We make research instruments for neuroscience laboratories and build each one to order. Our customers place flexible electrode threads in the brains of mice and rats by hand. They want a mobile station that does it: a cart with a robot arm, optics and an animal stage.

1. We expect 30 a year. Parts and labour should stay under €45,000 a station, and tooling for the whole product under €10,000. We are a machining and fitting shop, and two fitters build each station.
2. It must roll through a door 850 mm wide and 2,100 mm high, be at most 1,100 mm long and 200 kg, and take a 300 N push on its handle. The operator stands, so the work surface belongs 950 to 1,200 mm above the floor.
3. The arm carries 2 kg in any attitude on an ISO 9409-1-31.5-4-M5 flange. It returns to the operator for every thread, so each joint should reach 160°/s.
4. The needle must meet the skull upright or tilted up to 15° to any side. For loading, it must come at least 150 mm nearer to the operator.
5. It places a thread within 0.1 mm of its site and 3 mm deep, at up to 20 mm/s, and measures needle forces up to 0.4 N.
6. The operator must see well enough to set a 0.05 mm loop on the needle's point. The machine must find point and site in three dimensions.
7. The stage holds the head of a mouse or a rat (up to 500 g) and shifts it by 20 mm both ways.
8. After an emergency stop or a power cut the arm stays put, and the needle can be withdrawn by hand.
9. Saline spilled on top must not reach the electrics.
10. We repair the arm ourselves, with catalogue motors, gears and bearings.
11. Supply is 230 V, 1.5 kW. It carries a 24-inch VESA 100 monitor, a keyboard on a support that takes 100 N, and 50 N of tools.

## Design

**What the skull and the doorway ask**

The skull lies 70 mm above the work surface and 337 mm from the arm's waist axis. With the needle upright and its guide 7 mm above the bone, the wrist centre is 234 mm out and 84 mm above the shoulder, a span of 249 mm. At the loading place, 190 mm nearer to the operator and 150 mm up, the span is 363 mm. Links of 210 mm, and of 210 mm with a 75 mm offset (223 mm), reach 433 mm.

One arc minute of gear error at 433 mm is 0.13 mm, already more than the 0.1 mm allowed. So the arm only brings the needle near, and cameras close the gap.

| Choice | Option | Verdict |
|---|---|---|
| The arm | Complete bought arm | Its inner parts are its maker's own spares, against need 10 |
| | Own six-axis arm with catalogue drives | Chosen |
| Arm's foot | On the deck | Cable box and plugs stand 203 mm behind the waist, among spills and hands |
| | 165 mm below the deck | Chosen; only the turret comes through |
| Driving the thread in | By all six joints | Six gear errors bend a path that should be straight |
| | By a slide of its own | Chosen; the arm stands still |

The price of the sunk foot is that the arm can hit deck and stage near the ends of the shoulder's range. The controller fences those zones off. That doesn't protect the operator's hands, which the arm approaches at 187°/s and more. So the arm moves only while two buttons on the front panel are both held. They stand 590 mm apart, too far for one hand and its elbow, and each cap lies 6 mm deep in a collar, where a hip can't press it. The keyboard tray is pushed in first, as it slides out over the right one. The loading place lies just 135 mm behind the front edge, which a hand at 1.6 m/s crosses in under 0.1 s, so the controller keeps the last stretch to 250 mm/s; the arm's stopping time, to be measured, may ask for less.

**Six joints against their loads**

Each servo drives a strain wave reducer, through a toothed belt in the first five joints. Output is motor torque × belt × reducer × 0.65, capped by the reducer.

| Joint | Asked, N m | Rated / peak, N m | Motor at top speed |
|---|---|---|---|
| Waist | 14, to 250°/s in 0.5 s (estimate) | 22 / 66 | 5,560 rpm |
| Shoulder | 33, inserter and a further 2 kg at full reach (estimate) | 31 / 70 | 6,230 rpm |
| Elbow | 13, same case (estimate) | 16 / 48 | 6,410 rpm |
| Roll | 2.6, wrist bent | 5.9 / 17.8 | 4,800 rpm |
| Pitch | 2.6 = 19.6 N × 0.13 m, the payload alone, 60 mm ahead of the flange | 4.5 / 10 | 4,800 rpm |
| Flange | 1.2, load 60 mm off axis | 4.5 / 10 | 4,000 rpm |

The motors run to 6,500 rpm. That allows 120:1 at the shoulder. At 100:1 its motor would give only 27.6 N m, well under the 33 asked.

The output bearing in each reducer carries the joint. Shoulder, elbow and pitch also have a ball bearing on the far side, so their links are held on both sides.

**Links that keep the axes parallel**

The upper arm is two milled halves, pinned and screwed at a bridge. Both reducer seats are bored in one clamping. Strength is no issue: the far half's 5 mm floor alone, with its 36 mm window, sees 70,000 / 4,850 = 14 MPa at the shoulder's peak, against a yield of 240 MPa. Room for motors and seats sets the sizes.

Base and turret are hollow, with walls of mostly 6 mm. A dog under the turret meets a polyurethane buffer at 161°, just past the waist's ±160°.

**The last 12 mm**

A small stepper with a 1 mm lead screw moves a slide on a miniature rail. The stroke is 12 mm, with stops 1 mm beyond each end. The point starts 1 mm inside its guide, so it ends 4 mm below the bone. The shoulder that pushes the thread's loop sits 0.3 mm higher, at 3.7 mm.

A 0.5 N force sensor sits between slide and needle. The needle clears its guide all round, so no friction there reaches the sensor. Its overload stops bear 40 N; the stepper peaks at 20 N.

A magnet holds the needle's hub in a reamed bore. The 0.02 mm of play there can put the point about 0.15 mm off, so the cameras must find it again after each change.

**Seeing the point and holding the head**

Two camera heads look at the skull from 61° apart. Between them a zoom microscope on a focus stage serves the operator. All three hang from one column at the rear right, which leaves the front to the operator and the left to the arm. Dowels put shelf and camera posts back in place after a repair.

Ear bars, bite bar and nose clamp ride on one frame on an XY stage, so the whole head moves together.

**A cart that takes a push and a spill**

The frame is welded 40 × 40 × 2 tube. The handle bolts through the side panel to a steel rail between two posts. With all 300 N at one end, the rail sees 132 MPa at its hole. Four levelling castors lift the cart onto rubber feet for work.

Round the turret, a 2 mm rim and one uncut rubber sheet close the well. The sheet's lip wipes the turret.

**Materials and processes at 30 a year**

Eight cover shapes at even €1,500 a mould would cost €12,000, over the whole tooling budget. So covers are printed, and only base and turret have patterns.

| Pieces | Material | Process and what it asks |
|---|---|---|
| Frame | S235 | Sawn tube, welded, painted |
| Panels, door | DC01, 1.5 mm | Laser-cut; panels folded, with bend reliefs on the side panels. The front panel's earth stud is welded on before its left edge is folded, as no welding gun fits there afterwards; a gap in the punch clears it |
| Drawer, keyboard tray | 5052 | Laser-cut and folded |
| Deck | 6061, 13 mm | Routed from both sides |
| Base, turret | A356 | Sand-cast round one core each; 1.2° draft on the base |
| Upper arm, elbow, forearm, wrist | 6061 | Milled; inside corners suit the cutters |
| Arm and inserter covers | PA12 | Powder printed, painted |
| Pulleys, tool socket, posts | 6061, stainless | Turned, then milled or drilled |
| Well seal | EPDM | Laser-cut |

Servos, reducers, bearings, belts, controller, computer, optics, slides and castors are bought.

**Leads through the joints**

The harness is up to 12 mm thick. It rises through a 16 mm guide in the waist's hollow reducer and passes shoulder and elbow through 40 mm trunnions. A clip or tie anchors it in every link, so each free length takes the turn of one joint. An earth lead crosses every joint as far as the wrist.

**Building and repair**

One fitter builds the cart while the other builds the arm, from the waist outward. Stage and column go on the deck, the deck on the frame; then the arm is lowered onto two pins. Seal, split well covers, inserter, optics and monitor follow. Each foot on the deck gets a bead of neutral silicone once it is bolted down, the column's once its face plate is on. Belts are tensioned by sliding the motor in slots. The rear door hangs on two studs while its screws are out.

**Check against the brief**

| Need | Verdict |
|---|---|
| 1 Cost | Not costed. Printed covers, sand castings, laser-cut sheet and welded tube serve it. Before release, parts and fitting hours have to be priced against €45,000, and patterns and core boxes against €10,000 |
| 2 Size | Met: 998 long, 726 wide, 1,871 high over handle, pulls and monitor; surface at 1,080 mm |
| 2 Mass | To be weighed: estimated at 150 kg, and up to 171 kg when the pieces are added up |
| 2 Push | Met: 132 MPa in S235 |
| 3 Payload | Met, even with the inserter also fitted: at rest friction helps, so holding 33 N m at full reach takes at most 33 / 200 = 0.165 of the motor's 0.255 N m. That is over the reducer's 31 rated, which counts for steady running, but within its 51 average. Lifting takes all that the motor gives without pause (0.255 × 200 × 0.65 = 33 N m); for short moves the joint gives 70. The brake takes over in long pauses, to be tested. The flange has its four M5 threads on a 31.5 mm circle |
| 3 Speed | Met by gearing and motor speed: slowest joint 187°/s; the last stretch to the operator is slower, for the hands' sake. Not shown for shoulder and elbow under load: at 160°/s, lifting 33 N m takes 142 W from the shoulder's 80 W motor, and 13 N m takes 56 W from the elbow's 50 W one. Their torque curves at 5,330 and 4,100 rpm must allow that briefly, or the motors must grow |
| 4 Loading place | Met: 190 mm |
| 4 Tilt of 15° | To be tested for clearance to microscope and stage |
| 5 Within 0.1 mm | To be tested; it rests on the cameras |
| 5 Depth, force | Met: 3.7 mm, 0.5 N |
| 5 Feed of 20 mm/s | To be tested at 1,200 rpm under load |
| 6 Seeing | To be tested with real loops. For the machine's view, the two cameras' error in depth has to be worked out from lens and pixel size |
| 7 Stage | Travel met: 25 mm along each axis, 12.5 mm to either side of the middle. The bite bar slides 24 mm to suit mouse or rat; its hold is to be tried on both |
| 8 Stop | Spring-applied brakes on all six motors, holding to be tested; a hand wheel withdraws the needle, met |
| 9 Spills | To be tested. The well is sealed. Outside it 13 holes pass through the deck, with mains parts below: 3 under the column, 2 under the lamps, 4 under the stage and 4 under the bed's legs. Bare, these eight feet would let saline through, so each has a bead of silicone all round, which leaves the optics standing on metal. The test includes saline running over the left edge toward the fans' vents. The arm itself may be wiped, not washed |
| 10 Repair | Met: drives are catalogue parts behind screwed covers |
| 11 Supply | Met: 1,000 + 350 + about 90 = 1,440 W of 1,500, with the controller at its full rating, though its six servos are rated at 300 W together |
| 11 Monitor, keyboard, tools | Monitor and tools met: VESA 100; 50 N on slides rated 25 kg (245 N). Keyboard open: on the front edge of the pulled-out tray, 100 N has 340 mm of leverage on the slides, where a spread load has 140, so it counts as 243 N before the tray's own weight. The tray needs stronger slides |

The beads of silicone are not drawn in the model that follows.

design.py (build123d, millimetres) builds the pieces and their assembly, and ends with product, the parts list, where each made piece names the folder of its shop programs. Its other words: bodies: what moves as one, the first standing still; joins: how the copies of a body hold; joints: a tree, each at 0 in the pose drawn; stops: copies that meet at the end of a range; couples: gears, screws, belts and cables; cables: drawn only; order: each copy with the way it comes from, and how far; show: about six seconds of the product at work; carries: the load of its use; yearly: how many are made in a year; spec: the ratings, loads, sizes and flows of such a product; drives: what moves each axis; tools: tool points with their payload; tolerances: datums, sizes and fits that matter, by piece. Part 1 of 7:

FILE: design.py
"""Cart-mounted neurosurgical robot: trolley, six-axis arm, electrode inserter, optics and animal stage."""
import collections
import functools
import math

from build123d import *


# ---- Threads, fits and fasteners ----
PITCH = {2: 0.4, 2.5: 0.45, 3: 0.5, 4: 0.7, 5: 0.8, 6: 1, 8: 1.25, 10: 1.5}
CLEAR = {2: 2.4, 2.5: 2.9, 3: 3.4, 4: 4.5, 5: 5.5, 6: 6.6, 8: 9, 10: 11}
SINK = {2: 4.4, 3: 6.2, 4: 8.2, 5: 9.5, 6: 11, 8: 14.5}  # counterbores
CAP_HEAD = {2: 3.8, 2.5: 4.5, 3: 5.5, 4: 7, 5: 8.5, 6: 10, 8: 13}  # ISO 4762
PLAIN_WASHER, CLINCH_NUT = {4: (4.3, 9), 8: (8.4, 16)}, {3: (4.2, 6.3), 4: (5.4, 7.9)}  # ISO 7089: bore, outside; press nuts: hole, body
SLIP, TIGHT, BEARING_TIGHT, FLOAT = 0.03, 0.02, 0.01, 0.5  # play of a pilot; interference of a dowel and of a bearing; end play of a bearing that doesn't locate
LEAD_IN = 0.5
SMALL_TOOL, MID_TOOL, DEEP_TOOL = 3.2, 5.5, 7  # inside corners that the cutters leave

# ---- Cabinet ----
CART_W, CART_D, CORNER_R = 884, 650, 40
SKIRT_Z, DECK_Z, DECK_T, DECK_CHAMFER = 130, 1080, 13, 1
SHEET, BEND_R = 1.5, 1.5
PANEL_H = DECK_Z - DECK_T - SKIRT_Z
SEAM_X, SEAM_GAP = 358, 1.5
TOP_LIP, FOOT_LIP, EDGE_LIP = 55, 22, 15  # return flanges
SIDE_TOP_LIP_L, SIDE_FOOT_LIP_L, LIP_INSET = 510, 380, 6
VENT, VENT_PITCH, VENT_FIRST, VENT_Z, VENT_ROWS, VENT_COLUMNS = 14, 30, 21, 196, 5, 5
BAY_X, BAY_W, BAY_R, BAY_GAP = 105, 480, 10, 2.5
TRAY_BAY, DRAWER_BAY, TRAY_FRONT_TOP = (895, 1027), (640, 853), 961
FRONT_T = 2
PANEL_HOLE = 22.3  # IEC 60947-5-1 hole for 22 mm operators
START_AT, STOP_AT = (-260, 994), (-200, 987)
HOLD_AT = ((-280, 874), (310, 874))  # both are held while the arm moves; too far apart for one hand and its elbow
START_BASE, FLAP, FLAP_WALL, FLAP_HINGE, FLAP_PIN_D, FLAP_OPEN = (34, 38, 3), (32, 36, 19), 1.2, (15, 16.5), 2, 91  # the start button's clear flap
HANDLE_D, HANDLE_L, HANDLE_OUT, HANDLE_R, HANDLE_Z = 16, 344, 56, 24, 989
PULL_D, PULL_L, PULL_OUT, PULL_R = 10, 150, 32, 12
HANDLE_RAIL, HANDLE_SPACER_D, HANDLE_THREAD, PULL_THREAD = (590, 30, 8), 20, (8, 17), (5, 10)
DOOR_W, DOOR_H, DOOR_Z, DOOR_LAP = 640, 720, 640, 20
DOOR_STUD, DOOR_STUD_X, DOOR_DROP, DOOR_PULL_UP = (5, 9, 4, 8), 150, 7, 250  # shoulder screws that the door hangs on: shoulder, head, its height, thread's length
INLET_AT, INLET_CUT, INLET_SCREWS, INLET_DEPTH = (-250, 215), (27.5, 47.5), 40, 32  # IEC 60320 C14 inlet

# ---- Frame and what it carries ----
TUBE, TUBE_WALL, TUBE_R, TUBE_ACCESS = 40, 2, 4, 11
POST_X, POST_Y = 400, 283
PAN_T, PAN_INSET = 3, 6
PAN_Z = SKIRT_Z + SHEET
FLOOR_Z = PAN_Z + PAN_T
FRAME_TOP = DECK_Z - DECK_T - SHEET
POST_L, LONG_RAIL_L, SHORT_RAIL_L = FRAME_TOP - FLOOR_Z, 2 * POST_X - TUBE, 2 * POST_Y - TUBE
DECK_BOLT_X, DECK_BOLT_Y, LIP_SCREW_X, LIP_SCREW_Y, LIP_SCREW_IN = 180, 150, 250, 130, 14
BOX_W, BOX_D, DRAWER_H, DRAWER_Z, TRAY_H, TRAY_Z = 450, 400, 180, 655, 45, 946
RUNNER_L, RUNNER_H, RUNNER_T, RUNNER_TRAVEL, RUNNER_SCREWS = 400, 35, 12.7, 280, (37, 357)
RUNNER_Y, RUNNER_Z, RUNNER_THREADS = -320, (745, 922), (5, 4.5)
PARTITION_T, PARTITION_LOW, PARTITION_WINDOW, LINER_DROP = 3, 700, (320, 120), 125
KEYBOARD_AT, MOUSE_AT = (50, -240), (273, -240)
FAN, FAN_T, FAN_PCD, FAN_Y, FAN_Z, FAN_X = 120, 25, 105, 70, 256, -372
FAN_WALL, FAN_HOOD, GRILLE, GRILLE_PITCH = (304, 195, 30), 67.5, 8, 10.5
CONTROLLER, CONTROLLER_AT = (357, 300, 94), (-130, -85)
COMPUTER, COMPUTER_AT = (180, 380, 330), (250, -40)
SUPPLY, SUPPLY_AT, SUPPLY_SCREWS = (159, 97, 30), (-240, 190), (58.5, 38.5)
RELAY, RELAY_AT = (45, 100, 115), (-100, 190)
TERMINALS, TERMINALS_AT = (44, 130, 30), (-22, 190)
EAR, SOCKET_H = 16, 6  # mounting ears and sockets of the bought cases
EARTH_STUDS = {"Floor pan": ((-22, 100, FLOOR_Z), (0, 0, 1)), "Left panel": ((SHEET - CART_W / 2, 200, 420), (1, 0, 0)), "Right panel": ((CART_W / 2 - SHEET, 200, 520), (-1, 0, 0)),
               "Front panel": ((SHEET + SEAM_GAP / 2 - SEAM_X, 10 - CART_D / 2, 420), (1, 0, 0)), "Rear panel": ((-170, CART_D / 2 - SHEET, 225), (0, -1, 0)), "Service door": ((0, CART_D / 2, 340), (0, -1, 0))}
DECK_EARTH_AT, LUG_L, DECK_THREAD, GLAND, GLAND_BODY, GLAND_SCREWS = (-60, 230), 16, (4, 8.5), (48, 26, 4), (24, 20, 15), 36
SOCKETS = {"Arm controller": [(x, 130) for x in (-152, -60, 0, 60, 130, -108)], "Computer": [(24 * k, 170) for k in range(-3, 4)], "Power supply": [(-68, 0), (68, -20), (68, 20), (68, 0)],
           "Safety relay": [(x, y) for x in (-12, 12) for y in (-35, 35)] + [(12, 0), (-12, -17), (-12, 0)], "Terminal block": [(-11, 30 * k - 45) for k in range(4)] + [(11, 18 * k - 54) for k in range(7)]}
BOARD_PLUGS = {"supply": (-46, 36), "fan 1": (-26, 37), "fan 2": (-12, 37), "lamp 1": (8, 37), "lamp 2": (22, 37), "stop": (-36, -37), "tool": (-10, -37), "computer": (42, -37)}
IO_BOARD, IO_BOARD_AT, BOARD_T, BOARD_EDGE, SPACER_H = (130, 90), (85, 205), 1.6, 5, 10

# ---- Levelling castors ----
CASTOR_X, CASTOR_Y, CASTOR_PAD, CASTOR_PAD_T = 373, 250, 100, 8
CASTOR_PLATE, CASTOR_PLATE_T, CASTOR_BOLTS = 92, 6, 70
CASTOR_H = PAN_Z - CASTOR_PAD_T
WHEEL_D, WHEEL_W, TRAIL, FOOT_UP, FOOT_TRAVEL, FOOT_LEAD = 75, 30, 55, 11, 15, 1.75

# ---- Arm: axes and pose ----
ARM_X, FOOT_Z = -260, 915
SHOULDER_H, UPPER_L, ELBOW_OFFSET, FOREARM_L, WRIST_L = 280, 210, 75, 210, 70
POSE = {"waist": 90, "shoulder": -21.5, "elbow": 141, "roll": 0, "pitch": -29.5, "flange": 0}
LIMITS = {"waist": (-160, 160), "shoulder": (-120, 120), "elbow": (19, 160), "roll": (-160, 160), "pitch": (-120, 120), "flange": (-360, 360)}

# ---- Drive train ----
# Strain wave units: flange, its thickness, bolt circle and screws; body and its depth; output height, diameter, circle and screws; input height, diameter, circle, thread and holes; depth of threads; bore
GEAR_17 = dict(od=84, t=7, pcd=74, n=12, body=64, depth=28.5, top=20, out=54, out_pcd=40, out_n=12, low=35.5, hub=32, hub_pcd=25.5, hub_m=3, hub_n=6, thread=4.5, bore=19)
GEAR_14 = dict(od=74, t=7, pcd=64, n=8, body=54, depth=26, top=19, out=45, out_pcd=34, out_n=8, low=32.5, hub=27, hub_pcd=20.5, hub_m=3, hub_n=6, thread=4.5, bore=14)
GEAR_11 = dict(od=52, t=4, pcd=46, n=6, body=38, depth=0, top=21, out=30, out_pcd=24, out_n=6, low=5.5, hub=16, hub_pcd=10.5, hub_m=2.5, hub_n=3, thread=7, bore=5)
GEAR_PILOT, TOOL_PCD, WAVE_SCREW_Z, WAVE_SCREW_TURN = 2, 13, -3, 90
# Servos: frame, corner, lengths of stator, brake and encoder, shaft, pilot, bolt circle and thread
SERVO_80 = dict(side=40, r=5, lengths=(50, 24, 18), shaft=8, pilot=30, pcd=46, m=4)
SERVO_50 = dict(SERVO_80, lengths=(40, 24, 18))
SERVO_30 = dict(side=28, r=4, lengths=(42, 19, 15), shaft=5, pilot=20, pcd=32, m=3)
SHAFT_L, SHAFT_FLAT, PLUG = 20, 0.5, (12, 8, 5)
SLIM_PLUG, SLIM_PLUG_SUNK, SERVO_LEAD_D = (6, 6.5, 13), 2, 4  # on the small servos' sides; it passes the roll's guide beside a lead
LATCH, LATCH_BARB, PLUG_RAIL, PLUG_PLAY = (0.5, 8), (0.35, 1.1, 2.5), 1.5, 0.05  # the slim plug's two latch arms, their barbs, and the rails of its socket
TIE_W, TIE_T, TIE_HEAD, SERVO_TIE_Z = 2.5, 1, (5, 4.7, 3.6), -53  # cable ties
BELT_PITCH, BELT_W, BELT_LAND, BELT_BACK = 3, 6, 0.38, 0.8  # HTD 3M
GROOVE_D, TOOTH_TIP_R, PULLEY_TEETH = 1.9, 0.3, {84: 40, 74: 36, 52: 36}
PINION_HUB, PINION_RIM_D, PINION_RIM_T, PINION_FACE = (18, 5.5), {24: 26, 26: 28, 30: 32}, 0.75, 7
PULLEY_FRONT, PULLEY_BACK, PULLEY_WEB = 4, 3.5, 2
PINION_TEETH = {"waist": 30, "shoulder": 24, "elbow": 26, "roll": 30, "pitch": 30}
BELT_TEETH = {"waist": 65, "shoulder": 88, "elbow": 85, "roll": 57, "pitch": 88}
MOTOR_SET = 16.5  # belt's middle to the motor's flange
PLATE_T, PLATE_SLIDE = 3, 2
BIG_PLATE, BIG_SLOTS, SMALL_PLATE, SMALL_SLOTS = (44, 64), (12, 27), (44, 52), (14, 21)
PILLAR_D, PILLAR_THREAD = 9, (4, 9)
BIG_BEARING, SMALL_BEARING, BEARING_W = (50, 65), (30, 42), 7
INPUT_BEARING, INPUT_BEARING_W, INPUT_SHOULDER = (20, 27), 4, (1, 0.3)  # in the pitch's pulley, in line with its belt; the shoulders' width and height
INPUT_CARRIER_D, INPUT_CARRIER_T, INPUT_SKIRT, INPUT_SCREWS_TURN = 55, 2, 2.5, 30  # the belt runs between the carrier's screws
INPUT_FLANGE_T, INPUT_SHAFT_L = 1.2, 11.5
INPUT_PULLEY_HALF = GEAR_11["low"] - INPUT_CARRIER_T - INPUT_SHOULDER[1]
GUIDE_WALL, GUIDE_RIM, GUIDE_PLAY = 1, 1.5, 0.5
CLIP_W, CLIP_T, CLIP_SCREW_OUT, CLIP_END_OUT = 10, 1.2, 8, 13  # P-clips of the harness; screw and end lie that far beyond the bore
HARNESS_D, CLIPS_Z, PRONG_CLIP_D, PRONG_CLIP_AT = (12, 10), (34, 166), 6, (168, -23)  # the harness is thinner once the upper arm's two servo leads have left it
WAIST_TIE_Z, TIE_POST, TIE_POST_Y, TURRET_TIE_UP = -62, (6, 10), 13, 7.5  # it is tied to the waist's servo, and to a post on the hub plate
BOND_THREAD, BOND_LUG, BOND_WASHER_T = (3, 6), (6.5, 0.8, 12), 0.4  # each link's earth screw; its lug's ring, thickness and length
MASTER_PIN, MASTER_DEPTH = 3, 5  # a gauge pin through two links sets an axis's zero
MASTER_AT = {"shoulder": (0, -45), "elbow": (-18.5, -32), "roll": (36, 32), "pitch": (26, 12)}  # from the axis; the holes meet with the elbow at 90 and the others at 0

# ---- Base ----
FOOT, FOOT_T, FOOT_BOLTS, FOOT_PINS = 160, 14, 135, (49, 72)  # the arm's mounting face
BASE_H, BASE_R, BASE_WALL, BASE_LIP_R, BASE_LIP_T, DRAFT, CAST_R = 143, 79.5, 6, 57, 12, 1.2, 3
BOX_BACK, BOX_HALF, BOX_END_T, BOX_DROP, BOX_WINDOW = 138, 54, 10, 8, (76, 96)
CARRIER_R, CARRIER_T, CARRIER_BOLT_R, CARRIER_BOLT_ANGLES, CARRIER_PIN_ANGLE = 84, 12, 65, (30, 90, 135), 60
WAIST_Z, DRIVER_WAY_D = BASE_H + CARRIER_T, 10.5
WAIST_STOP_R, WAIST_BUFFER, BUFFER_BUSH = 56, (26, 12), (13.5, 3)  # the hub plate's dog meets the buffer just past each end of the range
WAIST_DOG, WAIST_DOG_ROOT_W, WAIST_DOG_GAP = (10, 22, 2), 16, 1  # its root passes over the buffer, and its tip over the carrier
BACK_PLATE, BACK_PLATE_Z, BACK_SCREWS = (100, 120, 3), 68, (44, 52)
# MIL-DTL-38999 series III, shell 19: flange and its thickness; screws; rear barrel and its length; cut-out; coupling thread, its pitch and its end; the plug's ring, where it starts, and the plug's end
SOCKET_FLANGE, SOCKET_SCREWS, SOCKET_REAR, SOCKET_CUT, SOCKET_THREAD, ARM_PLUG = (36.5, 2.5), 29.4, (28, 14), 29.5, (31.75, 2.54, 21), (38.5, 5, 62)
SOCKET_X, SOCKET_Z, CELL_BOARD, CELL_BOARD_Z, CELL_PLUG = 23, -24, (68, 42), 23, (-15, -14)
CELL_HOLDER_Y, CELL_HOLDER_HOLES = 2, (23.25, 6, 2.6)  # holder for one AA cell
CRADLE, CRADLE_POST_D, CRADLE_POSTS, CRADLE_THREAD = (236, 190, 15), 25, (104, 70), (8, 19)
CRADLE_POST_L, CRADLE_WINDOW, BELT_GUARD_D, BELT_GUARD_PCD = DECK_Z - DECK_T - FOOT_Z, 146, 168, 158
WELL, WELL_COVER, WELL_COVER_T, WELL_COVER_R = (88, -88, 166), (128, -107, 183), 3, 7  # half width, front and back
WELL_RIM_W, WELL_RIM_H, WELL_SCREW_ROWS, WELL_SCREWS_X, WELL_THREAD = 14, 2, 5, (11, 66), (4, 7.5)
WELL_GAP, SEAL_T, SEAL_SQUEEZE, SEAL_GRIP = 4, 1.5, 0.25, 0.8  # the seal's lip bridges the gap round the turret
SEAL_TOP = WELL_RIM_H + SEAL_T - SEAL_SQUEEZE

# ---- Turret ----
RIM_Z, RIM_R, SKIRT_H, RIDGE_Z, RIDGE_SLOPE, RIDGE_Y, RIDGE_DROP = 156, 84, 9, 211, 0.53, 66, 15
NECK = ((166, 70), (183, 57), (198, 46), (212, 39), (226, 36.5), (240, 38.5), (256, 44))  # height, half length
NECK_HALF, NECK_R, TURRET_WALL = 38, 11, 6
BARREL_HALF, TURRET_R, GEAR_ROOM = 39, 54, 2
SIDE_PAD_Z, SIDE_PAD_Y, SIDE_PAD_HOLES = 184, 80, 15
BARREL_PLUG = 8  # shuts the inspection hole in the turret's barrel
HUB_PLATE, HUB_T, HUB_SCREWS = (60, 134, 20), 8, (14, 58)
HUB_Z = WAIST_Z + GEAR_17["top"] - GEAR_PILOT
WEB_T, BEARING_SHOULDER = 6, 2

# ---- Upper arm ----
SHOULDER_R, ELBOW_R, NOTCH_X, NOTCH_R = 55, 42, (39.5, 35), 22
PLATE_IN, PLATE_FLOOR, PLATE_OUT, LINK_WALL = 40, 45, 70, 3.5
UPPER_CROWN = ((0, 0), (4, 0.4), (8, 2), (12.5, 6), (14, 9))  # rise, inset
UPPER_SCREWS = ((-43, 42), (30, 42), (-35, 176), (26, 176))
COVER_WALL, COVER_BOSS_R, COVER_GRIP = 2.2, 6, 3
BRIDGE, BRIDGE_Z, BRIDGE_ROOM, BRIDGE_SCREWS = (60, 98, 15), 107.5, (44, 92), (26, 28)
GEAR_SEAT, GEAR_THREAD, MOTOR_SEAT, TRUNNION_BORE = -34, (3, 10), -53, 40

# ---- Elbow and forearm ----
ROLL_X, ROLL_GAP, ROLL_HALF_H, LINK_HALF = 87, 1, 45, 44
TAIL_X, TAIL_R, NOSE_R = -61, 35, 40
RELIEF_R, RELIEF_SLOPE = 43.5, 15.5
ELBOW_BARREL_R = 45  # holds a size 17 reducer between the upper arm's plates
GUSSET = ((-36, -30), (-36, -75), (40, -75), (64, -30))
SIDE_CROWN, TAIL_THIN = ((0, 0), (2.5, 0.3), (6, 2), (9, 5.5), (10, 8)), 2.5
ELBOW_SCREWS, FOREARM_SCREWS = ((-83, 0), (69, 23), (69, -23)), ((93.5, 0), (198, 33.5), (198, -33.5))
TOP_PAD, TOP_PAD_X, TOP_PAD_Z, TOP_PAD_HOLES, TOP_PAD_THREAD = (10, 36), 65, 42.5, 26, (4, 6)  # takes a user's cable clamp
ELBOW_ROOM = ((62, 39), (44, 39), (36, 35), (12, 35), (-66, 30), (-75, 18), (-75, -18), (-66, -29), (-30, -28), (34, -28), (50, -39), (62, -39))
ROLL_SEAT, ROLL_MOTOR_ANGLE, ROLL_BRACKET, ROLL_SCREWS_Y, ROLL_THREAD = 71, 22, (17.5, 49, 6), (23, 37), (3, 6.5)
CABLE_WAY_D, CABLE_WAY_L, CABLE_WAY_X, CABLE_WAY_ANGLE = 14, 76, -10, 40
LINER, LINER_BEAD, LINER_ENDS, LINER_TIE_AT, LINER_TIE_FLAT = (13.6, 11.6), (16.5, 3), (30, 72, 84), 78, 2.4  # along the cable way: its mouth, its end and the end of its tongue
FORK_HALF, THROAT_X, PRONG_FLOOR, REAR_WALL_X = 32, 146, 37, 98
WINDOW_X, WINDOW_HALF_H, MOTOR_WALL = 160, 38.5, (-30, -25)
THROAT_SCREWS, THROAT_BACK, THROAT_SEAT = (149, 19), 143.5, 41
USER_PORT, USER_PORT_AT, USER_PORT_SCREWS, USER_PORT_THREAD = (30, 30, 16), (106, -19, 43.5), 22, (3, 6.5)

# ---- Wrist and tool flange ----
WRIST_BODY, WRIST_BACK, WRIST_FRONT, WRIST_CHAMFER = (62, 65, 16), -26, 49, 1
WRIST_CAP = ((0, 0), (12, 2), (22, 7), (28, 13), (31, 20))  # rise, inset
WRIST_FLUTE, WRIST_FLUTE_X = (5, 24, 1.2), 42
WRIST_ROOM, WRIST_ROOM_END, WRIST_NECK_D, CAP_SCREWS_Z = (-17.5, 21, 20), 19, 39, 26
FLANGE_SEAT, ADAPTER_T, NOSE_RING_D, NOSE_RING_X = 37, 8, 62, 53
FLANGE_D, FLANGE_T, FLANGE_BORE, FLANGE_RECESS, FLANGE_PIN_HOLE, FLANGE_PCD, FLANGE_TURN = 40, 14, 5.5, (20, 6), (5, 7), 31.5, 240  # ISO 9409-1-31.5-4-M5: recess and pin hole H7
TOOL_PIN_POSITION, TOOL_PILOT_PLAY = 0.02, 0.06  # the zone in which each of the pin's holes lies; the play of the tool's pilot takes both up

# ---- Inserter ----
TOOL_SPACER, TOOL_SOCKET_D, TOOL_SOCKET_H, SPIGOT, THUMB_Z = (52, 4), 48, 15, (16, 12), 8.5
SPIGOT_FLAT, CLOCK_PIN_R, DIMPLE, DIMPLE_OFFSET = 0.5, 19, (4, 1.5, 2.5), (0.2, 0.3)  # the thumb screw's cone draws the tool home and turns it against its pin
INSERTER_TOP, INSERTER_FOOT, SPINE_T, SHELF_HALF, NEEDLE_X, NEEDLE_WINDOW = 38, -106, 5, 11, 18, (12, 30, -81)
SHELL_FRONT, SHELL_NEAR, SHELL_FAR, SHELL_STEP_Z, SHELL_BLEND, SHELL_R = (34, 25), (-22, -13), 15, (-25, -40), 25, 2.5  # above and below its step
SHELL_WALL, SHELL_PLAY, SHELL_SCREWS_Z, SHELL_THREAD = 1.5, 0.2, ((24, -7), (-58, -102)), (2, 5)
STEPPER, STEPPER_L, STEPPER_SCREWS, STEPPER_PILOT, SHELF_T, LEAD_D, LEAD, LEAD_L = 20, 30, 16, 15, 4, 3.5, 1, 25  # NEMA 8
STROKE, OVERRUN, HAND_WHEEL, THUMB_NOTCH = 12, 1, (22, 5), (16, 2)  # the stops lie beyond both ends of the stroke
RAIL_Z, RAIL_L, RAIL_W, RAIL_PITCH, RAIL_SUNK, LEDGE = -36.5, 55, 7, 15, 2, (2.5, 1, -17)  # size 7 rail and its datum edge
CARRIAGE, CARRIAGE_Z, CARRIAGE_TOP, CARRIAGE_SCREWS, STOP_PIN, STOP_PIN_Y = (17, 22.5), -29, 8, (6, 4), (3, 10), 6.5
SLIDE, SLIDE_LIP, SLIDE_BORE, SENSOR, SENSOR_SUNK, SENSOR_THREAD = (10, 20, 35), 1, (4.8, 28), (6.7, 16.5, 19), 1, (2.5, 5)
NEEDLE_CLAMP, NEEDLE_HUB, HUB_PLAY, HUB_MOUTH, HUB_MAGNET = (8, 16), (2.5, 8), 0.02, 1, (2, 3)
NEEDLE_STEPS = ((1, 19.5), (0.3, 7), (0.1, 1.3), (0.04, 1))  # shank, tube, wire and point: diameter, and its end's height in the guide
SCALE, READ_HEAD, DIGITISER, MODULE_H = (8, 0.8, 24), (5, 16, -13.8, -22), (6, 22, -15.5, 9), 16  # each module's width, length and place on the spine
GUIDE_FOOT_T, GUIDE_TIP, GUIDE_D, GUIDE_SHANK, GUIDE_TOP = 6, -122, 5.2, 4, -88
GUIDE_BORES, GUIDE_MOUTH_Z, GUIDE_SCREW_SUNK, FOOT_HALF, FOOT_FRONT = (2.5, 1.5), -116, 9, 4.5, 22.5
SPINE_FAR = SHELL_FAR - SHELL_WALL - SHELL_PLAY
ELECTRODE, ELECTRODE_AT, ELECTRODE_GRIP, ELECTRODE_PAD, THREAD_D = (14, 20, 1.5), (14, -90), 4, (7, -85), 0.1  # the carrier, its screw and its length above that; its pad's inner face and top
PORT_X, PORT_Y, PORT_H, PORT_THREAD = 22, (22, 27), 16, (10, 0.75)  # the wall that carries the tool lead's socket
TOOL_PLUG, TOOL_PLUG_THREAD, STEPPER_LEADS = (10, 4, 36), (8, 1, 11), (6, 1, 12)  # round M8 connector, IEC 61076-2-104; width, height and place of the stepper's lead exit
COIL_R, COIL_PITCH, COIL_TURNS = 12, 5, 9

# ---- Column and optics ----
TARGET, COLUMN_REACH, COLUMN_TURN = (77, 0, 70), 335, -45  # the skull, above the deck
COLUMN_W, COLUMN_D, COLUMN_H, FACE_T, FACE_H = 88, 30, 370, 2, 294
CHANNEL, COLUMN_BOLTS, FACE_SCREWS_Z, CABLE_HOLE = (48, 20), (34, 16), (10, 280), (18, 12)
SHELF_Z, SHELF_H, SHELF_FRONT, SHELF_TIP, SHELF_R, SHELF_CHAMFER, SHELF_BOLTS = 422, 30, -155, 250, 24, 1, (18, -6)
NECK_OUT, NECK_IN = ((30, 0), (23, 29), (4, 52)), ((-36, 52), (-9, 30), (0, 0))
HEAD_YAW, HEAD_TILT, HEAD_REACH = 37.5, 40, 356
HEAD_D, HEAD_BORE, HEAD_NOSE, HEAD_FRONT, HEAD_BACK, HEAD_RING_T, HEAD_SCREW_PCD = 62, 46, (44, 16), 71, 57, 10, 54
WINDOW, CAMERA_NOSE, CAMERA_PLUG_X, CAMERA_PLUG_D = (40, 2), 28, 10, 9  # round M8 plug, IEC 61076-2-104
HEAD_POST_D, HEAD_POST_AT, HEAD_POST_L, HEAD_POST_FLAT, HEAD_POST_SCREWS = 20, (255, 57), 96, (4, 54), (10, 28)
HEAD_POST_THREAD, HEAD_THREAD, HEAD_CAP_T, COLUMN_THREAD, NECK_THREAD = (8, 15), (3, 8), 4, (8, 19), (6, 13)
HEAD_POST_PIN_R, SHELF_PINS_AT = 7, (32, -12)  # dowels keep the cameras' calibration
HEAD_LEAF, HEAD_LEAF_Y, HEAD_LEAF_T, HEAD_LEAF_SCREWS = (44, 48), 37, 8, ((-12, -36), (12, -36))
SCOPE_TILT, SCOPE_TIP, SCOPE_D, SCOPE_CAMERA = 36.5, 164, 40, (56, 71, 38, 356)
CLAMP_Z, CLAMP_T, CLAMP_W, CLAMP_FRONT, CLAMP_FOOT, CLAMP_SCREWS = 260, 10, 60, -27, (54, 62, 204), (12, 218, 244)
FOCUS, FOCUS_Z, FOCUS_BACK, FOCUS_SCREWS_Z, FOCUS_TRAVEL = (40, 140), 275, 92, (295, 322), 6
SCOPE_PAD_T, SCOPE_PAD_SCREWS_Z = 10, (306, 358)
MONITOR, MONITOR_AT, MONITOR_BACK, VESA = (540, 325, 12), (222, 45, 1708), 46, 100
POLE_D, POLE_Y, POLE_L, POLE_BOLTS, POLE_THREAD = 35, -131, 215, 22, (6, 15)

# ---- Animal stage and lamps ----
BED, BED_Y, BED_TOP, BED_LEG_D, BED_LEGS, BED_THREAD = (92, 220, 8), -53, 52, 14, (30, -148, -55), (6, 14)
BED_GROOVE, BED_GROOVE_X = (6, 3), 40
BED_NOTCH = ((10, -14), (30, 14))  # the head hangs free over it
U_FRAME, U_FRAME_Y, U_FRAME_Z, U_ARM, U_FLOOR = (204, 145), 52.5, (27, 52), 36, 5
TABLE, TABLE_Y, TABLE_SCREWS, TABLE_Z = 70, 15, 50, (11, 19)  # holes on a 25 mm grid
TABLE_WAY, TABLE_TRAVEL = 62, 12.5  # both ways: all of a rat's skull comes under the microscope
EAR_BAR_D, EAR_BAR_L, EAR_BAR_CONE, EAR_BAR_TIP, EAR_BAR_Z, EAR_CLAMP, EAR_CLAMP_SCREWS = 6, 128, 14, 5, 61, (30, 30, 14), (8, 9)
BITE_BAR, BITE_TONGUE, BITE_BAR_Y, INCISORS_Y, INCISORS_D = (12, 8), (6, 1.5), (14.5, 34, 117), 18, 3.5
BITE_TOP = EAR_BAR_Z - 3.3  # a rat's skull lies level
BITE_SCREW_Y, BITE_TRAVEL, BITE_LOCK_Z, BITE_LIFT = 107, (-4, 20), 32, (-4, 8)  # from a mouse to a rat
BITE_SLIDE, BITE_SLIDE_LEG, BITE_GUIDE, BITE_GROOVE_Z = (20, 11), 6, 3, 37
NOSE_CLAMP, NOSE_ARCH, NOSE_PINS_Y, NOSE_PIN = (14, 45, 8), (20, 4), (42, 54), (4, 24)  # the arch's diameter and its height over the bar
LAMP_D, LAMP_BEND, LAMP_FOOT, LAMP_HEAD = 10, 28, (20, 13), (15, 30)
LAMPS = {"left": ((-155, -150), ((0, 0, 92), (-32, -11, 116), (-33, -13, 192), (10, 7, 192), (67, 38, 115))),  # foot; corners of its neck
         "right": ((180, 200), ((0, 0, 112), (-35, 0, 142), (-34, -3, 221), (-35, -52, 221), (-42, -90, 132)))}

X, Y, Z = Vector(1, 0, 0), Vector(0, 1, 0), Vector(0, 0, 1)
UP, DOWN = (Align.CENTER, Align.CENTER, Align.MIN), (Align.CENTER, Align.CENTER, Align.MAX)
BOTH = (-1, 1)


# ======== Features and sketches that many pieces share ========
def spots(points, way):
    """Places of holes or screws; each one's z points out of the work."""
    return [Location(Plane(tuple(p), z_dir=way)) for p in points]


def within(frame, places):
    return [frame * p for p in places]


def deeper(places, by):
    return [p * Pos(0, 0, -by) for p in places]


def reversed_at(places, by=0):
    """The same holes seen from the other side, that far down."""
    return [p * Pos(0, 0, -by) * Rot(180, 0, 0) for p in places]


def polar(r, angle, z=0):
    return (r * math.cos(math.radians(angle)), r * math.sin(math.radians(angle)), z)


def bolt_circle(pcd, count, z=0, way=Z, start=0):
    return spots([polar(pcd / 2, start + 360 * k / count, z) for k in range(count)], way)


def four(x, y, z=0, way=Z):
    return spots([(a * x, b * y, z) for a in BOTH for b in BOTH], way)


def on_side(points, y, way=None):
    return spots([(x, y, z) for x, z in points], Y * (way or math.copysign(1, y)))


def drill(places, d, depth):
    with Locations(*places):
        Cylinder(d / 2, depth, align=DOWN, mode=Mode.SUBTRACT)


def tap(places, m, depth):
    """A blind thread, with its core hole two pitches deeper."""
    drill(places, m, depth)
    drill(places, m - PITCH[m], depth + 2 * PITCH[m])


def counterbore(places, m, sunk, depth):
    drill(places, CLEAR[m], depth)
    drill(places, SINK[m], sunk)


def countersink(places, m, depth):
    drill(places, CLEAR[m], depth)
    with Locations(*places):
        Cone(m / 2, 1.12 * m + 0.1, 0.62 * m + 0.1, align=DOWN, mode=Mode.SUBTRACT)


def seat(places, d, depth, lead_in=LEAD_IN):
    """A fitting bore with its lead-in."""
    drill(places, d, depth)
    with Locations(*places):
        Cone(d / 2, d / 2 + lead_in, lead_in, align=DOWN, mode=Mode.SUBTRACT)


def boss(places, d, height, lead_in=0):
    with Locations(*places):
        Cylinder(d / 2, height - lead_in, align=UP)
    if lead_in:
        with Locations(*deeper(places, lead_in - height)):
            Cone(d / 2, d / 2 - lead_in, lead_in, align=UP)


def block(xs, ys, zs, mode=Mode.ADD):
    with Locations((sum(xs) / 2, sum(ys) / 2, sum(zs) / 2)):
        Box(abs(xs[1] - xs[0]), abs(ys[1] - ys[0]), abs(zs[1] - zs[0]), mode=mode)


def across(sketch, y0, y1, mode=Mode.ADD):
    """Extrudes a side view (x, z) from y0 to y1."""
    extrude(Plane.XZ.offset(-y0) * sketch, amount=abs(y1 - y0), dir=(0, math.copysign(1, y1 - y0), 0), mode=mode)


def along(sketch, x0, x1, mode=Mode.ADD):
    """Extrudes an end view (y, z) from x0 to x1."""
    extrude(Plane.YZ.offset(x0) * sketch, amount=abs(x1 - x0), dir=(math.copysign(1, x1 - x0), 0, 0), mode=mode)


def upward(sketch, z0, z1, mode=Mode.ADD):
    extrude(Plane.XY.offset(z0) * sketch, amount=abs(z1 - z0), dir=(0, 0, math.copysign(1, z1 - z0)), mode=mode)


def outline(*corners, r=0):
    """A polygon; a corner's third number, or else r, is its radius."""
    points = [tuple(c[:2]) for c in corners]
    if sum(a[0] * b[1] - a[1] * b[0] for a, b in zip(points, points[1:] + points[:1])) < 0:
        points.reverse()
    with BuildSketch() as sketch:
        Polygon(*points, align=None)
        for c in corners:
            if radius := (c[2] if len(c) > 2 else r):
                fillet(sketch.vertices().sort_by_distance((c[0], c[1], 0))[0], radius)
    return sketch.sketch


def oblong(w, h, r=0, at=((0, 0),)):
    with BuildSketch() as sketch:
        with Locations(*at):
            if r >= min(w, h) / 2:
                SlotOverall(max(w, h), min(w, h), rotation=90 * (h > w))
            elif r:
                RectangleRounded(w, h, r)
            else:
                Rectangle(w, h)
    return sketch.sketch


def disc(d, at=((0, 0),)):
    with BuildSketch() as sketch:
        with Locations(*at):
            Circle(d / 2)
    return sketch.sketch


def sharp_corners(sketch):
    found = []
    for vertex in sketch.vertices():
        ways = [e.tangent_at(Vector(vertex)) for e in sketch.edges() if any((Vector(v) - Vector(vertex)).length < 1e-5 for v in e.vertices())]
        if len(ways) == 2 and abs(ways[0].dot(ways[1])) < 0.995:
            found.append(vertex)
    return found


def softened(shape, r, where=lambda v: True):
    with BuildSketch() as sketch:
        add(shape)
        fillet([v for v in sharp_corners(sketch.sketch_local) if where(v)], r)
    return sketch.sketch


def turned(*profile):
    """Revolves a half section (radius, z) about z."""
    revolve(Plane.XZ * outline(*profile), axis=Axis.Z)


def tube_section(od, bore, z0, z1, c=LEAD_IN):
    inside = [(bore / 2 + c, z1), (bore / 2, z1 - c), (bore / 2, z0 + c), (bore / 2 + c, z0)] if bore else [(0, z1), (0, z0)]
    return [(od / 2 - c, z0), (od / 2, z0 + c), (od / 2, z1 - c), (od / 2 - c, z1), *inside]


def lip(u, v, du, dv, leg, t=SHEET, r=BEND_R):
    """Section of a bend and its flange: the outer corner lies at (u, v), the wall runs along dv and the flange along du."""
    return outline((u, v + dv * (r + t)), (u, v), (u + du * leg, v), (u + du * leg, v + dv * t), (u + du * t, v + dv * t), (u + du * t, v + dv * (r + t))) \
        - outline((u, v), (u + du * (r + t), v), (u + du * (r + t), v + dv * (r + t)), (u, v + dv * (r + t))) \
        + ((disc(2 * (r + t), [(u + du * (r + t), v + dv * (r + t))]) - disc(2 * r, [(u + du * (r + t), v + dv * (r + t))]))
           & outline((u, v), (u + du * (r + t), v), (u + du * (r + t), v + dv * (r + t)), (u, v + dv * (r + t))))


def crown(shape, steps, y, side):
    """A shell's solid: its outline, drawn in further at each step outward from y."""
    return Solid.make_loft([(Plane.XZ.offset(-side * (y + rise)) * shape(inset)).faces()[0].outer_wire() for rise, inset in steps], ruled=True)


def room_under(steps, wall=COVER_WALL):
    top = steps[-1][0] - wall
    return [(-1, wall), *[(rise - wall * rise / steps[-1][0], inset + wall * (1 - 0.6 * rise / steps[-1][0])) for rise, inset in steps[1:-1]], (top, steps[-1][1] + 0.3 * wall)]


# ======== Frames of the links, in the pose of the product ========
TURRET = Pos(ARM_X, 0, FOOT_Z)
BASE = TURRET * Rot(0, 0, -POSE["waist"])  # its cable box points to the back of the cart
UPPER = TURRET * Pos(0, 0, SHOULDER_H) * Rot(0, POSE["shoulder"], 0)
ELBOW = UPPER * Pos(0, 0, UPPER_L) * Rot(0, POSE["elbow"] - 90, 0) * Pos(0, 0, ELBOW_OFFSET)
WRIST = ELBOW * Pos(FOREARM_L, 0, 0) * Rot(0, POSE["pitch"], 0)
FLANGE = WRIST * Pos(WRIST_L, 0, 0) * Rot(0, 90, 0) * Rot(0, 0, FLANGE_TURN)
INSERTER = WRIST * Pos(WRIST_L + TOOL_SOCKET_H, 0, 0)
NEEDLE = INSERTER * Pos(NEEDLE_X, 0, 0)
DECK = Pos(0, 0, DECK_Z)
STAGE_ON_DECK = Pos(TARGET[0], TARGET[1], 0)
COLUMN_ON_DECK = STAGE_ON_DECK * Rot(0, 0, COLUMN_TURN) * Pos(0, COLUMN_REACH, 0)
STAGE, COLUMN = DECK * STAGE_ON_DECK, DECK * COLUMN_ON_DECK
AIM = Pos(0, -COLUMN_REACH, TARGET[2])  # the skull, seen from the column
SCOPE_ON_COLUMN = AIM * Rot(-SCOPE_TILT, 0, 0)
SCOPE = COLUMN * SCOPE_ON_COLUMN
HEADS_ON_COLUMN = [AIM * Rot(0, 0, s * HEAD_YAW) * Rot(0, s * HEAD_TILT, 0) * Pos(0, 0, HEAD_REACH) for s in BOTH]
POSTS_ON_COLUMN = [AIM * Rot(0, 0, s * HEAD_YAW) * Pos(s * HEAD_POST_AT[0], HEAD_POST_AT[1], SHELF_Z - TARGET[2]) for s in BOTH]
HEADS, HEAD_POSTS = within(COLUMN, HEADS_ON_COLUMN), within(COLUMN, POSTS_ON_COLUMN)
CAMERAS = [head * Rot(0, 0, turn) for head, turn in zip(HEADS, (180, 0))]  # their plugs lie outward
CASTORS = [Pos(a * CASTOR_X, b * CASTOR_Y, 0) * Rot(0, 0, 90 + 90 * a) for a in BOTH for b in BOTH]
PANELS = Pos(0, 0, SKIRT_Z)
HALF_TURN = Rot(0, 0, 180)

# Each reducer's seat in the link that carries it: z toward the output, x toward the motor.
WAIST_GEAR = Pos(0, 0, WAIST_Z) * HALF_TURN
SHOULDER_GEAR = Location(Plane((0, GEAR_SEAT, 0), x_dir=Z, z_dir=Y))
ELBOW_GEAR = Location(Plane((0, GEAR_SEAT, UPPER_L), x_dir=-Z, z_dir=Y))
GEAR_RISE = PLATE_IN + GEAR_SEAT
ELBOW_SPACER = ELBOW_GEAR * Pos(0, 0, -GEAR_RISE)
ROLL_GEAR = Location(Plane((ROLL_SEAT, 0, 0), x_dir=Y, z_dir=X)) * Rot(0, 0, ROLL_MOTOR_ANGLE)
PITCH_GEAR = Location(Plane((FOREARM_L, -PRONG_FLOOR - GEAR_11["t"], 0), x_dir=-X, z_dir=Y))
FLANGE_GEAR = Location(Plane((FLANGE_SEAT, 0, 0), x_dir=Z, z_dir=X))


def pitch_radius(teeth):
    return teeth * BELT_PITCH / (2 * math.pi)


class Drive:
    """A belt stage from a servo to a reducer, laid out in the frame of its link."""

    def __init__(self, name, link, gear_at, gear, servo, facing):
        self.link, self.gear_at, self.gear, self.servo = link, gear_at, gear, servo
        self.teeth, self.pinion_teeth, self.belt_teeth = PULLEY_TEETH[gear["od"]], PINION_TEETH[name], BELT_TEETH[name]
        self.r1, self.r2, self.centres = pitch_radius(self.teeth), pitch_radius(self.pinion_teeth), 50
        for _ in range(20):
            self.lean = math.asin((self.r1 - self.r2) / self.centres)
            self.run = (BELT_PITCH * self.belt_teeth - self.r1 * (math.pi + 2 * self.lean) - self.r2 * (math.pi - 2 * self.lean)) / 2
            self.centres = self.run / math.cos(self.lean)
        first_tooth = math.degrees(math.pi / 2 - self.lean - (-self.run % BELT_PITCH) / self.r2)
        flip = Rot(0 if facing > 0 else 180, 0, 0)
        self.belt_at = gear_at * Pos(0, 0, -gear["low"])
        self.input_at = gear_at * Rot(0, 0, 90 - math.degrees(self.lean))
        self.pulley_at = self.input_at * Pos(0, 0, -gear["low"])
        square = Rot(0, 0, -ROLL_MOTOR_ANGLE if name == "roll" else 0)
        self.motor_at = self.belt_at * Pos(self.centres, 0, -facing * MOTOR_SET) * square * flip
        self.rotor_at = self.belt_at * Pos(self.centres, 0, -facing * MOTOR_SET) * Rot(0, 0, first_tooth) * flip
        self.pinion_at = self.rotor_at * Pos(0, 0, MOTOR_SET - PINION_FACE / 2 - PINION_RIM_T - PINION_HUB[1])

    def belt_point(self, s, h):
        """The point s along the belt and h outside its pitch line."""
        wrap = self.r2 * (math.pi - 2 * self.lean)
        if s < self.run:
            centre, r, angle, on = 0, self.r1, math.pi / 2 - self.lean, s
        elif s < self.run + wrap:
            centre, r, angle, on = self.centres, self.r2, math.pi / 2 - self.lean - (s - self.run) / self.r2, 0
        elif s < 2 * self.run + wrap:
            centre, r, angle, on = self.centres, self.r2, self.lean - math.pi / 2, s - self.run - wrap
        else:
            centre, r, angle, on = 0, self.r1, self.lean - math.pi / 2 - (s - 2 * self.run - wrap) / self.r1, 0
        return (centre + (r + h) * math.cos(angle) + on * math.sin(angle), (r + h) * math.sin(angle) - on * math.cos(angle))


DRIVES = {"waist": Drive("waist", BASE, WAIST_GEAR, GEAR_17, SERVO_80, 1),
          "shoulder": Drive("shoulder", UPPER, SHOULDER_GEAR, GEAR_17, SERVO_80, -1),
          "elbow": Drive("elbow", UPPER, ELBOW_GEAR, GEAR_17, SERVO_50, -1),
          "roll": Drive("roll", ELBOW, ROLL_GEAR, GEAR_14, SERVO_30, 1),
          "pitch": Drive("pitch", ELBOW, PITCH_GEAR, GEAR_11, SERVO_30, -1)}
J1, J2, J3, J4, J5 = DRIVES.values()
FLANGE_MOTOR = FLANGE_GEAR * Pos(0, 0, -ADAPTER_T)
PITCH_HOUSING = PITCH_GEAR * Rot(0, 0, INPUT_SCREWS_TURN)

# The same reducers, seen from the links that their outputs carry.
SHOULDER_OUTPUT = Pos(0, 0, SHOULDER_H) * SHOULDER_GEAR
ELBOW_OUTPUT = Pos(0, 0, -ELBOW_OFFSET - UPPER_L) * ELBOW_GEAR
PITCH_OUTPUT = Pos(-FOREARM_L, 0, 0) * PITCH_GEAR


def flange_holes(gear, z=0, way=Z):
    return bolt_circle(gear["pcd"], gear["n"], z, way)


def output_holes(gear, above=0):
    return bolt_circle(gear["out_pcd"], gear["out_n"], gear["top"] + above)


def hub_holes(gear, z=0, count=3):
    return bolt_circle(gear["hub_pcd"], count, z, -Z)


def motor_holes(servo, z=0):
    return bolt_circle(servo["pcd"], 2, z, Z, 45)


def centre(z=0, way=Z):
    return spots([(0, 0, z)], way)


# ======== Hole patterns that two pieces and their screws share ========
DECK_BOLTS = spots([(s * DECK_BOLT_X, s * POST_Y, -DECK_T) for s in BOTH], -Z) + four(POST_X, DECK_BOLT_Y, -DECK_T, -Z)
LIP_SCREWS = spots([(x, s * (CART_D / 2 - LIP_SCREW_IN), 0) for s in BOTH for x in (-LIP_SCREW_X, 0, LIP_SCREW_X)], -Z) + four(CART_W / 2 - LIP_SCREW_IN, LIP_SCREW_Y, 0, -Z)
HANDLE_ENDS = spots([(-CART_W / 2, s * HANDLE_L / 2, HANDLE_Z - SKIRT_Z) for s in BOTH], -X)
DOOR_SCREWS = [(a * (DOOR_W - DOOR_LAP) / 2, b * (DOOR_H - DOOR_LAP) / 2) for a in BOTH for b in (-1, 0, 1)]
DOOR_STUDS = [(s * DOOR_STUD_X, (DOOR_H - DOOR_LAP) / 2) for s in BOTH]
DOOR_PULL_HOLES = spots([(s * PULL_L / 2, -DOOR_PULL_UP, 0) for s in BOTH], -Z)
FAN_FEET = spots([(FAN_WALL[2] - 10, s * (FAN_WALL[0] / 2 - 8), SHEET) for s in BOTH], Z)
FANS = [Location(Plane((SHEET, s * FAN_Y, FAN_Z - FLOOR_Z), x_dir=Y, z_dir=X)) for s in BOTH]
FAN_HOLES = four(FAN_PCD / 2, FAN_PCD / 2)
FAN_BRACKET = Pos(FAN_X, 0, FLOOR_Z)
CASES = {"Arm controller": (CONTROLLER, CONTROLLER_AT), "Computer": (COMPUTER, COMPUTER_AT), "Power supply": (SUPPLY, SUPPLY_AT), "Safety relay": (RELAY, RELAY_AT), "Terminal block": (TERMINALS, TERMINALS_AT)}
BOARD_HOLES = four(IO_BOARD[0] / 2 - BOARD_EDGE, IO_BOARD[1] / 2 - BOARD_EDGE)
CELL_BOARD_HOLES = four(CELL_BOARD[0] / 2 - BOARD_EDGE, CELL_BOARD[1] / 2 - BOARD_EDGE)
SUPPLY_HOLES = four(*SUPPLY_SCREWS, 0, -Z)
CASTOR_HOLES = four(CASTOR_BOLTS / 2, CASTOR_BOLTS / 2)

RUNNERS = [Location(Plane((BAY_X + s * (BOX_W / 2 + RUNNER_T), RUNNER_Y, z), x_dir=Y, z_dir=-s * X)) for z in RUNNER_Z for s in BOTH]
RUNNER_HOLES = spots([(x, 0, 0) for x in RUNNER_SCREWS], -Z)
BOX_FRONT = -CART_D / 2 + FRONT_T
DRAWER, TRAY = Pos(BAY_X, BOX_FRONT, DRAWER_Z), Pos(BAY_X, BOX_FRONT, TRAY_Z)
PULL_Z = sum(DRAWER_BAY) / 2
FOOT_HOLES = four(FOOT_BOLTS / 2, FOOT_BOLTS / 2, FOOT_T)
FOOT_PIN_HOLES = spots([(FOOT_PINS[0], s * FOOT_PINS[1], 0) for s in BOTH], Z)
CARRIER_BOLTS = spots([polar(CARRIER_BOLT_R, s * a, BASE_H) for a in CARRIER_BOLT_ANGLES for s in BOTH], -Z)
CARRIER_PINS = spots([polar(CARRIER_BOLT_R, s * CARRIER_PIN_ANGLE, BASE_H) for s in BOTH], -Z)
BACK = Location(Plane((-BOX_BACK, 0, BACK_PLATE_Z), x_dir=-Y, z_dir=-X))
CELL_BOARD_ON_BACK = Pos(0, CELL_BOARD_Z, 0) * Rot(0, 180, 0)
ARM_SOCKETS = spots([(s * SOCKET_X, SOCKET_Z, BACK_PLATE[2]) for s in BOTH], Z)  # power, signals
SOCKET_HOLES = [at * p for at in ARM_SOCKETS for p in four(SOCKET_SCREWS / 2, SOCKET_SCREWS / 2)]
BONDS = {body: Location(Plane(at, x_dir=lead, z_dir=out)) for body, at, lead, out in (
    ("cart", (0, -1, 0), -Y, -Z), ("turret", (-8, 32, HUB_Z + HUB_T), X, Z), ("upper arm", (-22, PLATE_FLOOR, 56), X, Y),
    ("elbow", (67, LINK_HALF, 0), -X, Y), ("forearm", (170, PRONG_FLOOR, 18), -X, Y), ("wrist", (WRIST_BACK, -22.5, 17.5), Y, -X))}  # each link's earth screw
BARREL_PLUG_HOLE = spots([(-TURRET_R, 0, SHOULDER_H)], -X)
TOP_PAD_TAPS = spots([(TOP_PAD_X, s * TOP_PAD_HOLES / 2, TOP_PAD_Z) for s in BOTH], Z)
WAVE_SCREW = spots([(-GEAR_11["hub"] / 2, 0, WAVE_SCREW_Z)], -X)
WAVE_SCREW_WAY = within(Rot(0, 0, WAVE_SCREW_TURN), spots([(-GEAR_11["od"] / 2, 0, ADAPTER_T + WAVE_SCREW_Z)], -X))
HUB_BOLTS = four(*HUB_SCREWS, HUB_Z + HUB_T, -Z)
HUB_PINS = spots([(0, s * HUB_SCREWS[1], HUB_Z + HUB_T) for s in BOTH], -Z)
WAIST_STOP = spots([(0, -WAIST_STOP_R, WAIST_Z)], Z)
TIE_POST_HOLE = spots([(0, TIE_POST_Y, HUB_Z + HUB_T)], Z)
CLIPS = [Location(Plane((0, PLATE_FLOOR, z), x_dir=X, z_dir=Y)) for z in CLIPS_Z]
CLIP_HOLES = [clip * Pos(d / 2 + CLIP_SCREW_OUT, 0) for clip, d in zip(CLIPS, HARNESS_D)]
PRONG_CLIP = Location(Plane((PRONG_CLIP_AT[0], PRONG_FLOOR, PRONG_CLIP_AT[1]), x_dir=Z, z_dir=Y))
PRONG_CLIP_HOLE = [PRONG_CLIP * Pos(PRONG_CLIP_D / 2 + CLIP_SCREW_OUT, 0)]
BRIDGE_BOLTS = on_side([(a * BRIDGE_SCREWS[0], BRIDGE_Z + b * BRIDGE_SCREWS[1]) for a in BOTH for b in BOTH], PLATE_IN)
BRIDGE_PINS = on_side([(a * BRIDGE_SCREWS[0], BRIDGE_Z) for a in BOTH], PLATE_IN)
ROLL_BRACKET_X = ROLL_SEAT - GEAR_14["low"] - MOTOR_SET
ROLL_BRACKET_TOP, ROLL_SCREW_SEAT = ELBOW_ROOM[2][1], ELBOW_ROOM[2][1] + 3
ROLL_SCREWS = spots([(ROLL_BRACKET_X + ROLL_BRACKET[2] / 2, y, ROLL_BRACKET_TOP) for y in ROLL_SCREWS_Y], Z)
ROLL_WEB = REAR_WALL_X - ROLL_SEAT - GEAR_14["top"]
THROAT_HOLES = spots([(THROAT_SCREWS[0], s * THROAT_SCREWS[1], THROAT_SEAT) for s in BOTH], Z)
USER_PORT_HOLES = spots([(USER_PORT_AT[0] + 3, USER_PORT_AT[1] + s * USER_PORT_SCREWS / 2, USER_PORT_AT[2]) for s in BOTH], Z)
USER_PORT_WAY = spots([(USER_PORT_AT[0] + 3, *USER_PORT_AT[1:])], Z)
TRUNNION = Location(Plane((FOREARM_L, PRONG_FLOOR, 0), x_dir=X, z_dir=Y))
CAP_SCREWS = spots([(WRIST_BACK, 0, s * CAP_SCREWS_Z) for s in BOTH], -X)
TOOL_BOLTS, TOOL_PIN = bolt_circle(FLANGE_PCD, 4, 0, Z, 45), spots([(-FLANGE_PCD / 2, 0, 0)], Z)
FLANGE_BOLTS = bolt_circle(TOOL_PCD, 4, 0, Z, 45)
THUMB = spots([(TOOL_SOCKET_D / 2, 0, THUMB_Z)], X)
ON_TOOL = INSERTER.inverse() * FLANGE
CLOCK_PIN = spots([(0, -CLOCK_PIN_R, TOOL_SOCKET_H)], Z)
THUMB_DIMPLE = within(ON_TOOL, spots([(SPIGOT[0] / 2 - SPIGOT_FLAT, DIMPLE_OFFSET[0], THUMB_Z + DIMPLE_OFFSET[1])], X))
THUMB_POINT = SPIGOT[0] / 2 - SPIGOT_FLAT - DIMPLE[0] / 2 + math.hypot(*DIMPLE_OFFSET) + 0.5  # where the screw's blunt point stands
STEPPER_HOLES = four(STEPPER_SCREWS / 2, STEPPER_SCREWS / 2, 0, -Z)
RAIL_HOLES = spots([(0, 0, RAIL_Z + RAIL_PITCH * (k - 1.5)) for k in range(4)], -X)
STOP_PIN_HOLE = spots([(0, STOP_PIN_Y, CARRIAGE_Z - CARRIAGE[1] / 2 - STROKE - OVERRUN - STOP_PIN[0] / 2)], X)
MODULE_HOLES = [spots([(SPINE_T, y, z + s * (length / 2 - 3)) for s in BOTH], X) for _, length, y, z in (READ_HEAD, DIGITISER)]
CARRIAGE_HOLES = spots([(SPINE_T + CARRIAGE_TOP, a * CARRIAGE_SCREWS[0], CARRIAGE_Z + b * CARRIAGE_SCREWS[1]) for a in BOTH for b in BOTH], X)
SHELL_HOLES = [p for near, heights in zip(SHELL_NEAR, SHELL_SCREWS_Z) for p in on_side([(SPINE_T / 2, z) for z in heights], near + SHELL_WALL)]
SLIDE_TOP = -SHELF_T - OVERRUN
SENSOR_Z = SLIDE_TOP - SLIDE[2] + SENSOR_SUNK
CLAMP_TOP = SENSOR_Z - SENSOR[2]
HUB_TOP = CLAMP_TOP - NEEDLE_CLAMP[1] + NEEDLE_HUB[1]
ELECTRODE_SCREW = on_side([ELECTRODE_AT], SPINE_FAR)
GUIDE_SCREW = spots([(0, 0, INSERTER_FOOT + GUIDE_FOOT_T / 2)], -X)
TOOL_PORT = Location(Plane(((SPINE_T + PORT_X) / 2, PORT_Y[1], PORT_H / 2), x_dir=X, z_dir=Y))
COLUMN_FEET = spots([(s * COLUMN_BOLTS[0], COLUMN_BOLTS[1], 0) for s in BOTH], -Z)
NECK_BOLTS = reversed_at(COLUMN_FEET)
NECK_GRIP, NECK_NOTCH_Z, NECK_WAY_HOLE = 14, 22, (16, 22)
NECK_WAY, = on_side([(0, 10)], -8)
FACE_HOLES = on_side([(s * COLUMN_BOLTS[0], z) for s in BOTH for z in FACE_SCREWS_Z], FACE_T, -1)
SCOPE_PAD_HOLES = on_side([(s * COLUMN_BOLTS[0], z) for s in BOTH for z in SCOPE_PAD_SCREWS_Z], FACE_T, -1)
SHELF_HOLES = spots([(s * SHELF_BOLTS[0], SHELF_BOLTS[1], 0) for s in BOTH], Z)
SHELF_SUNK = 12
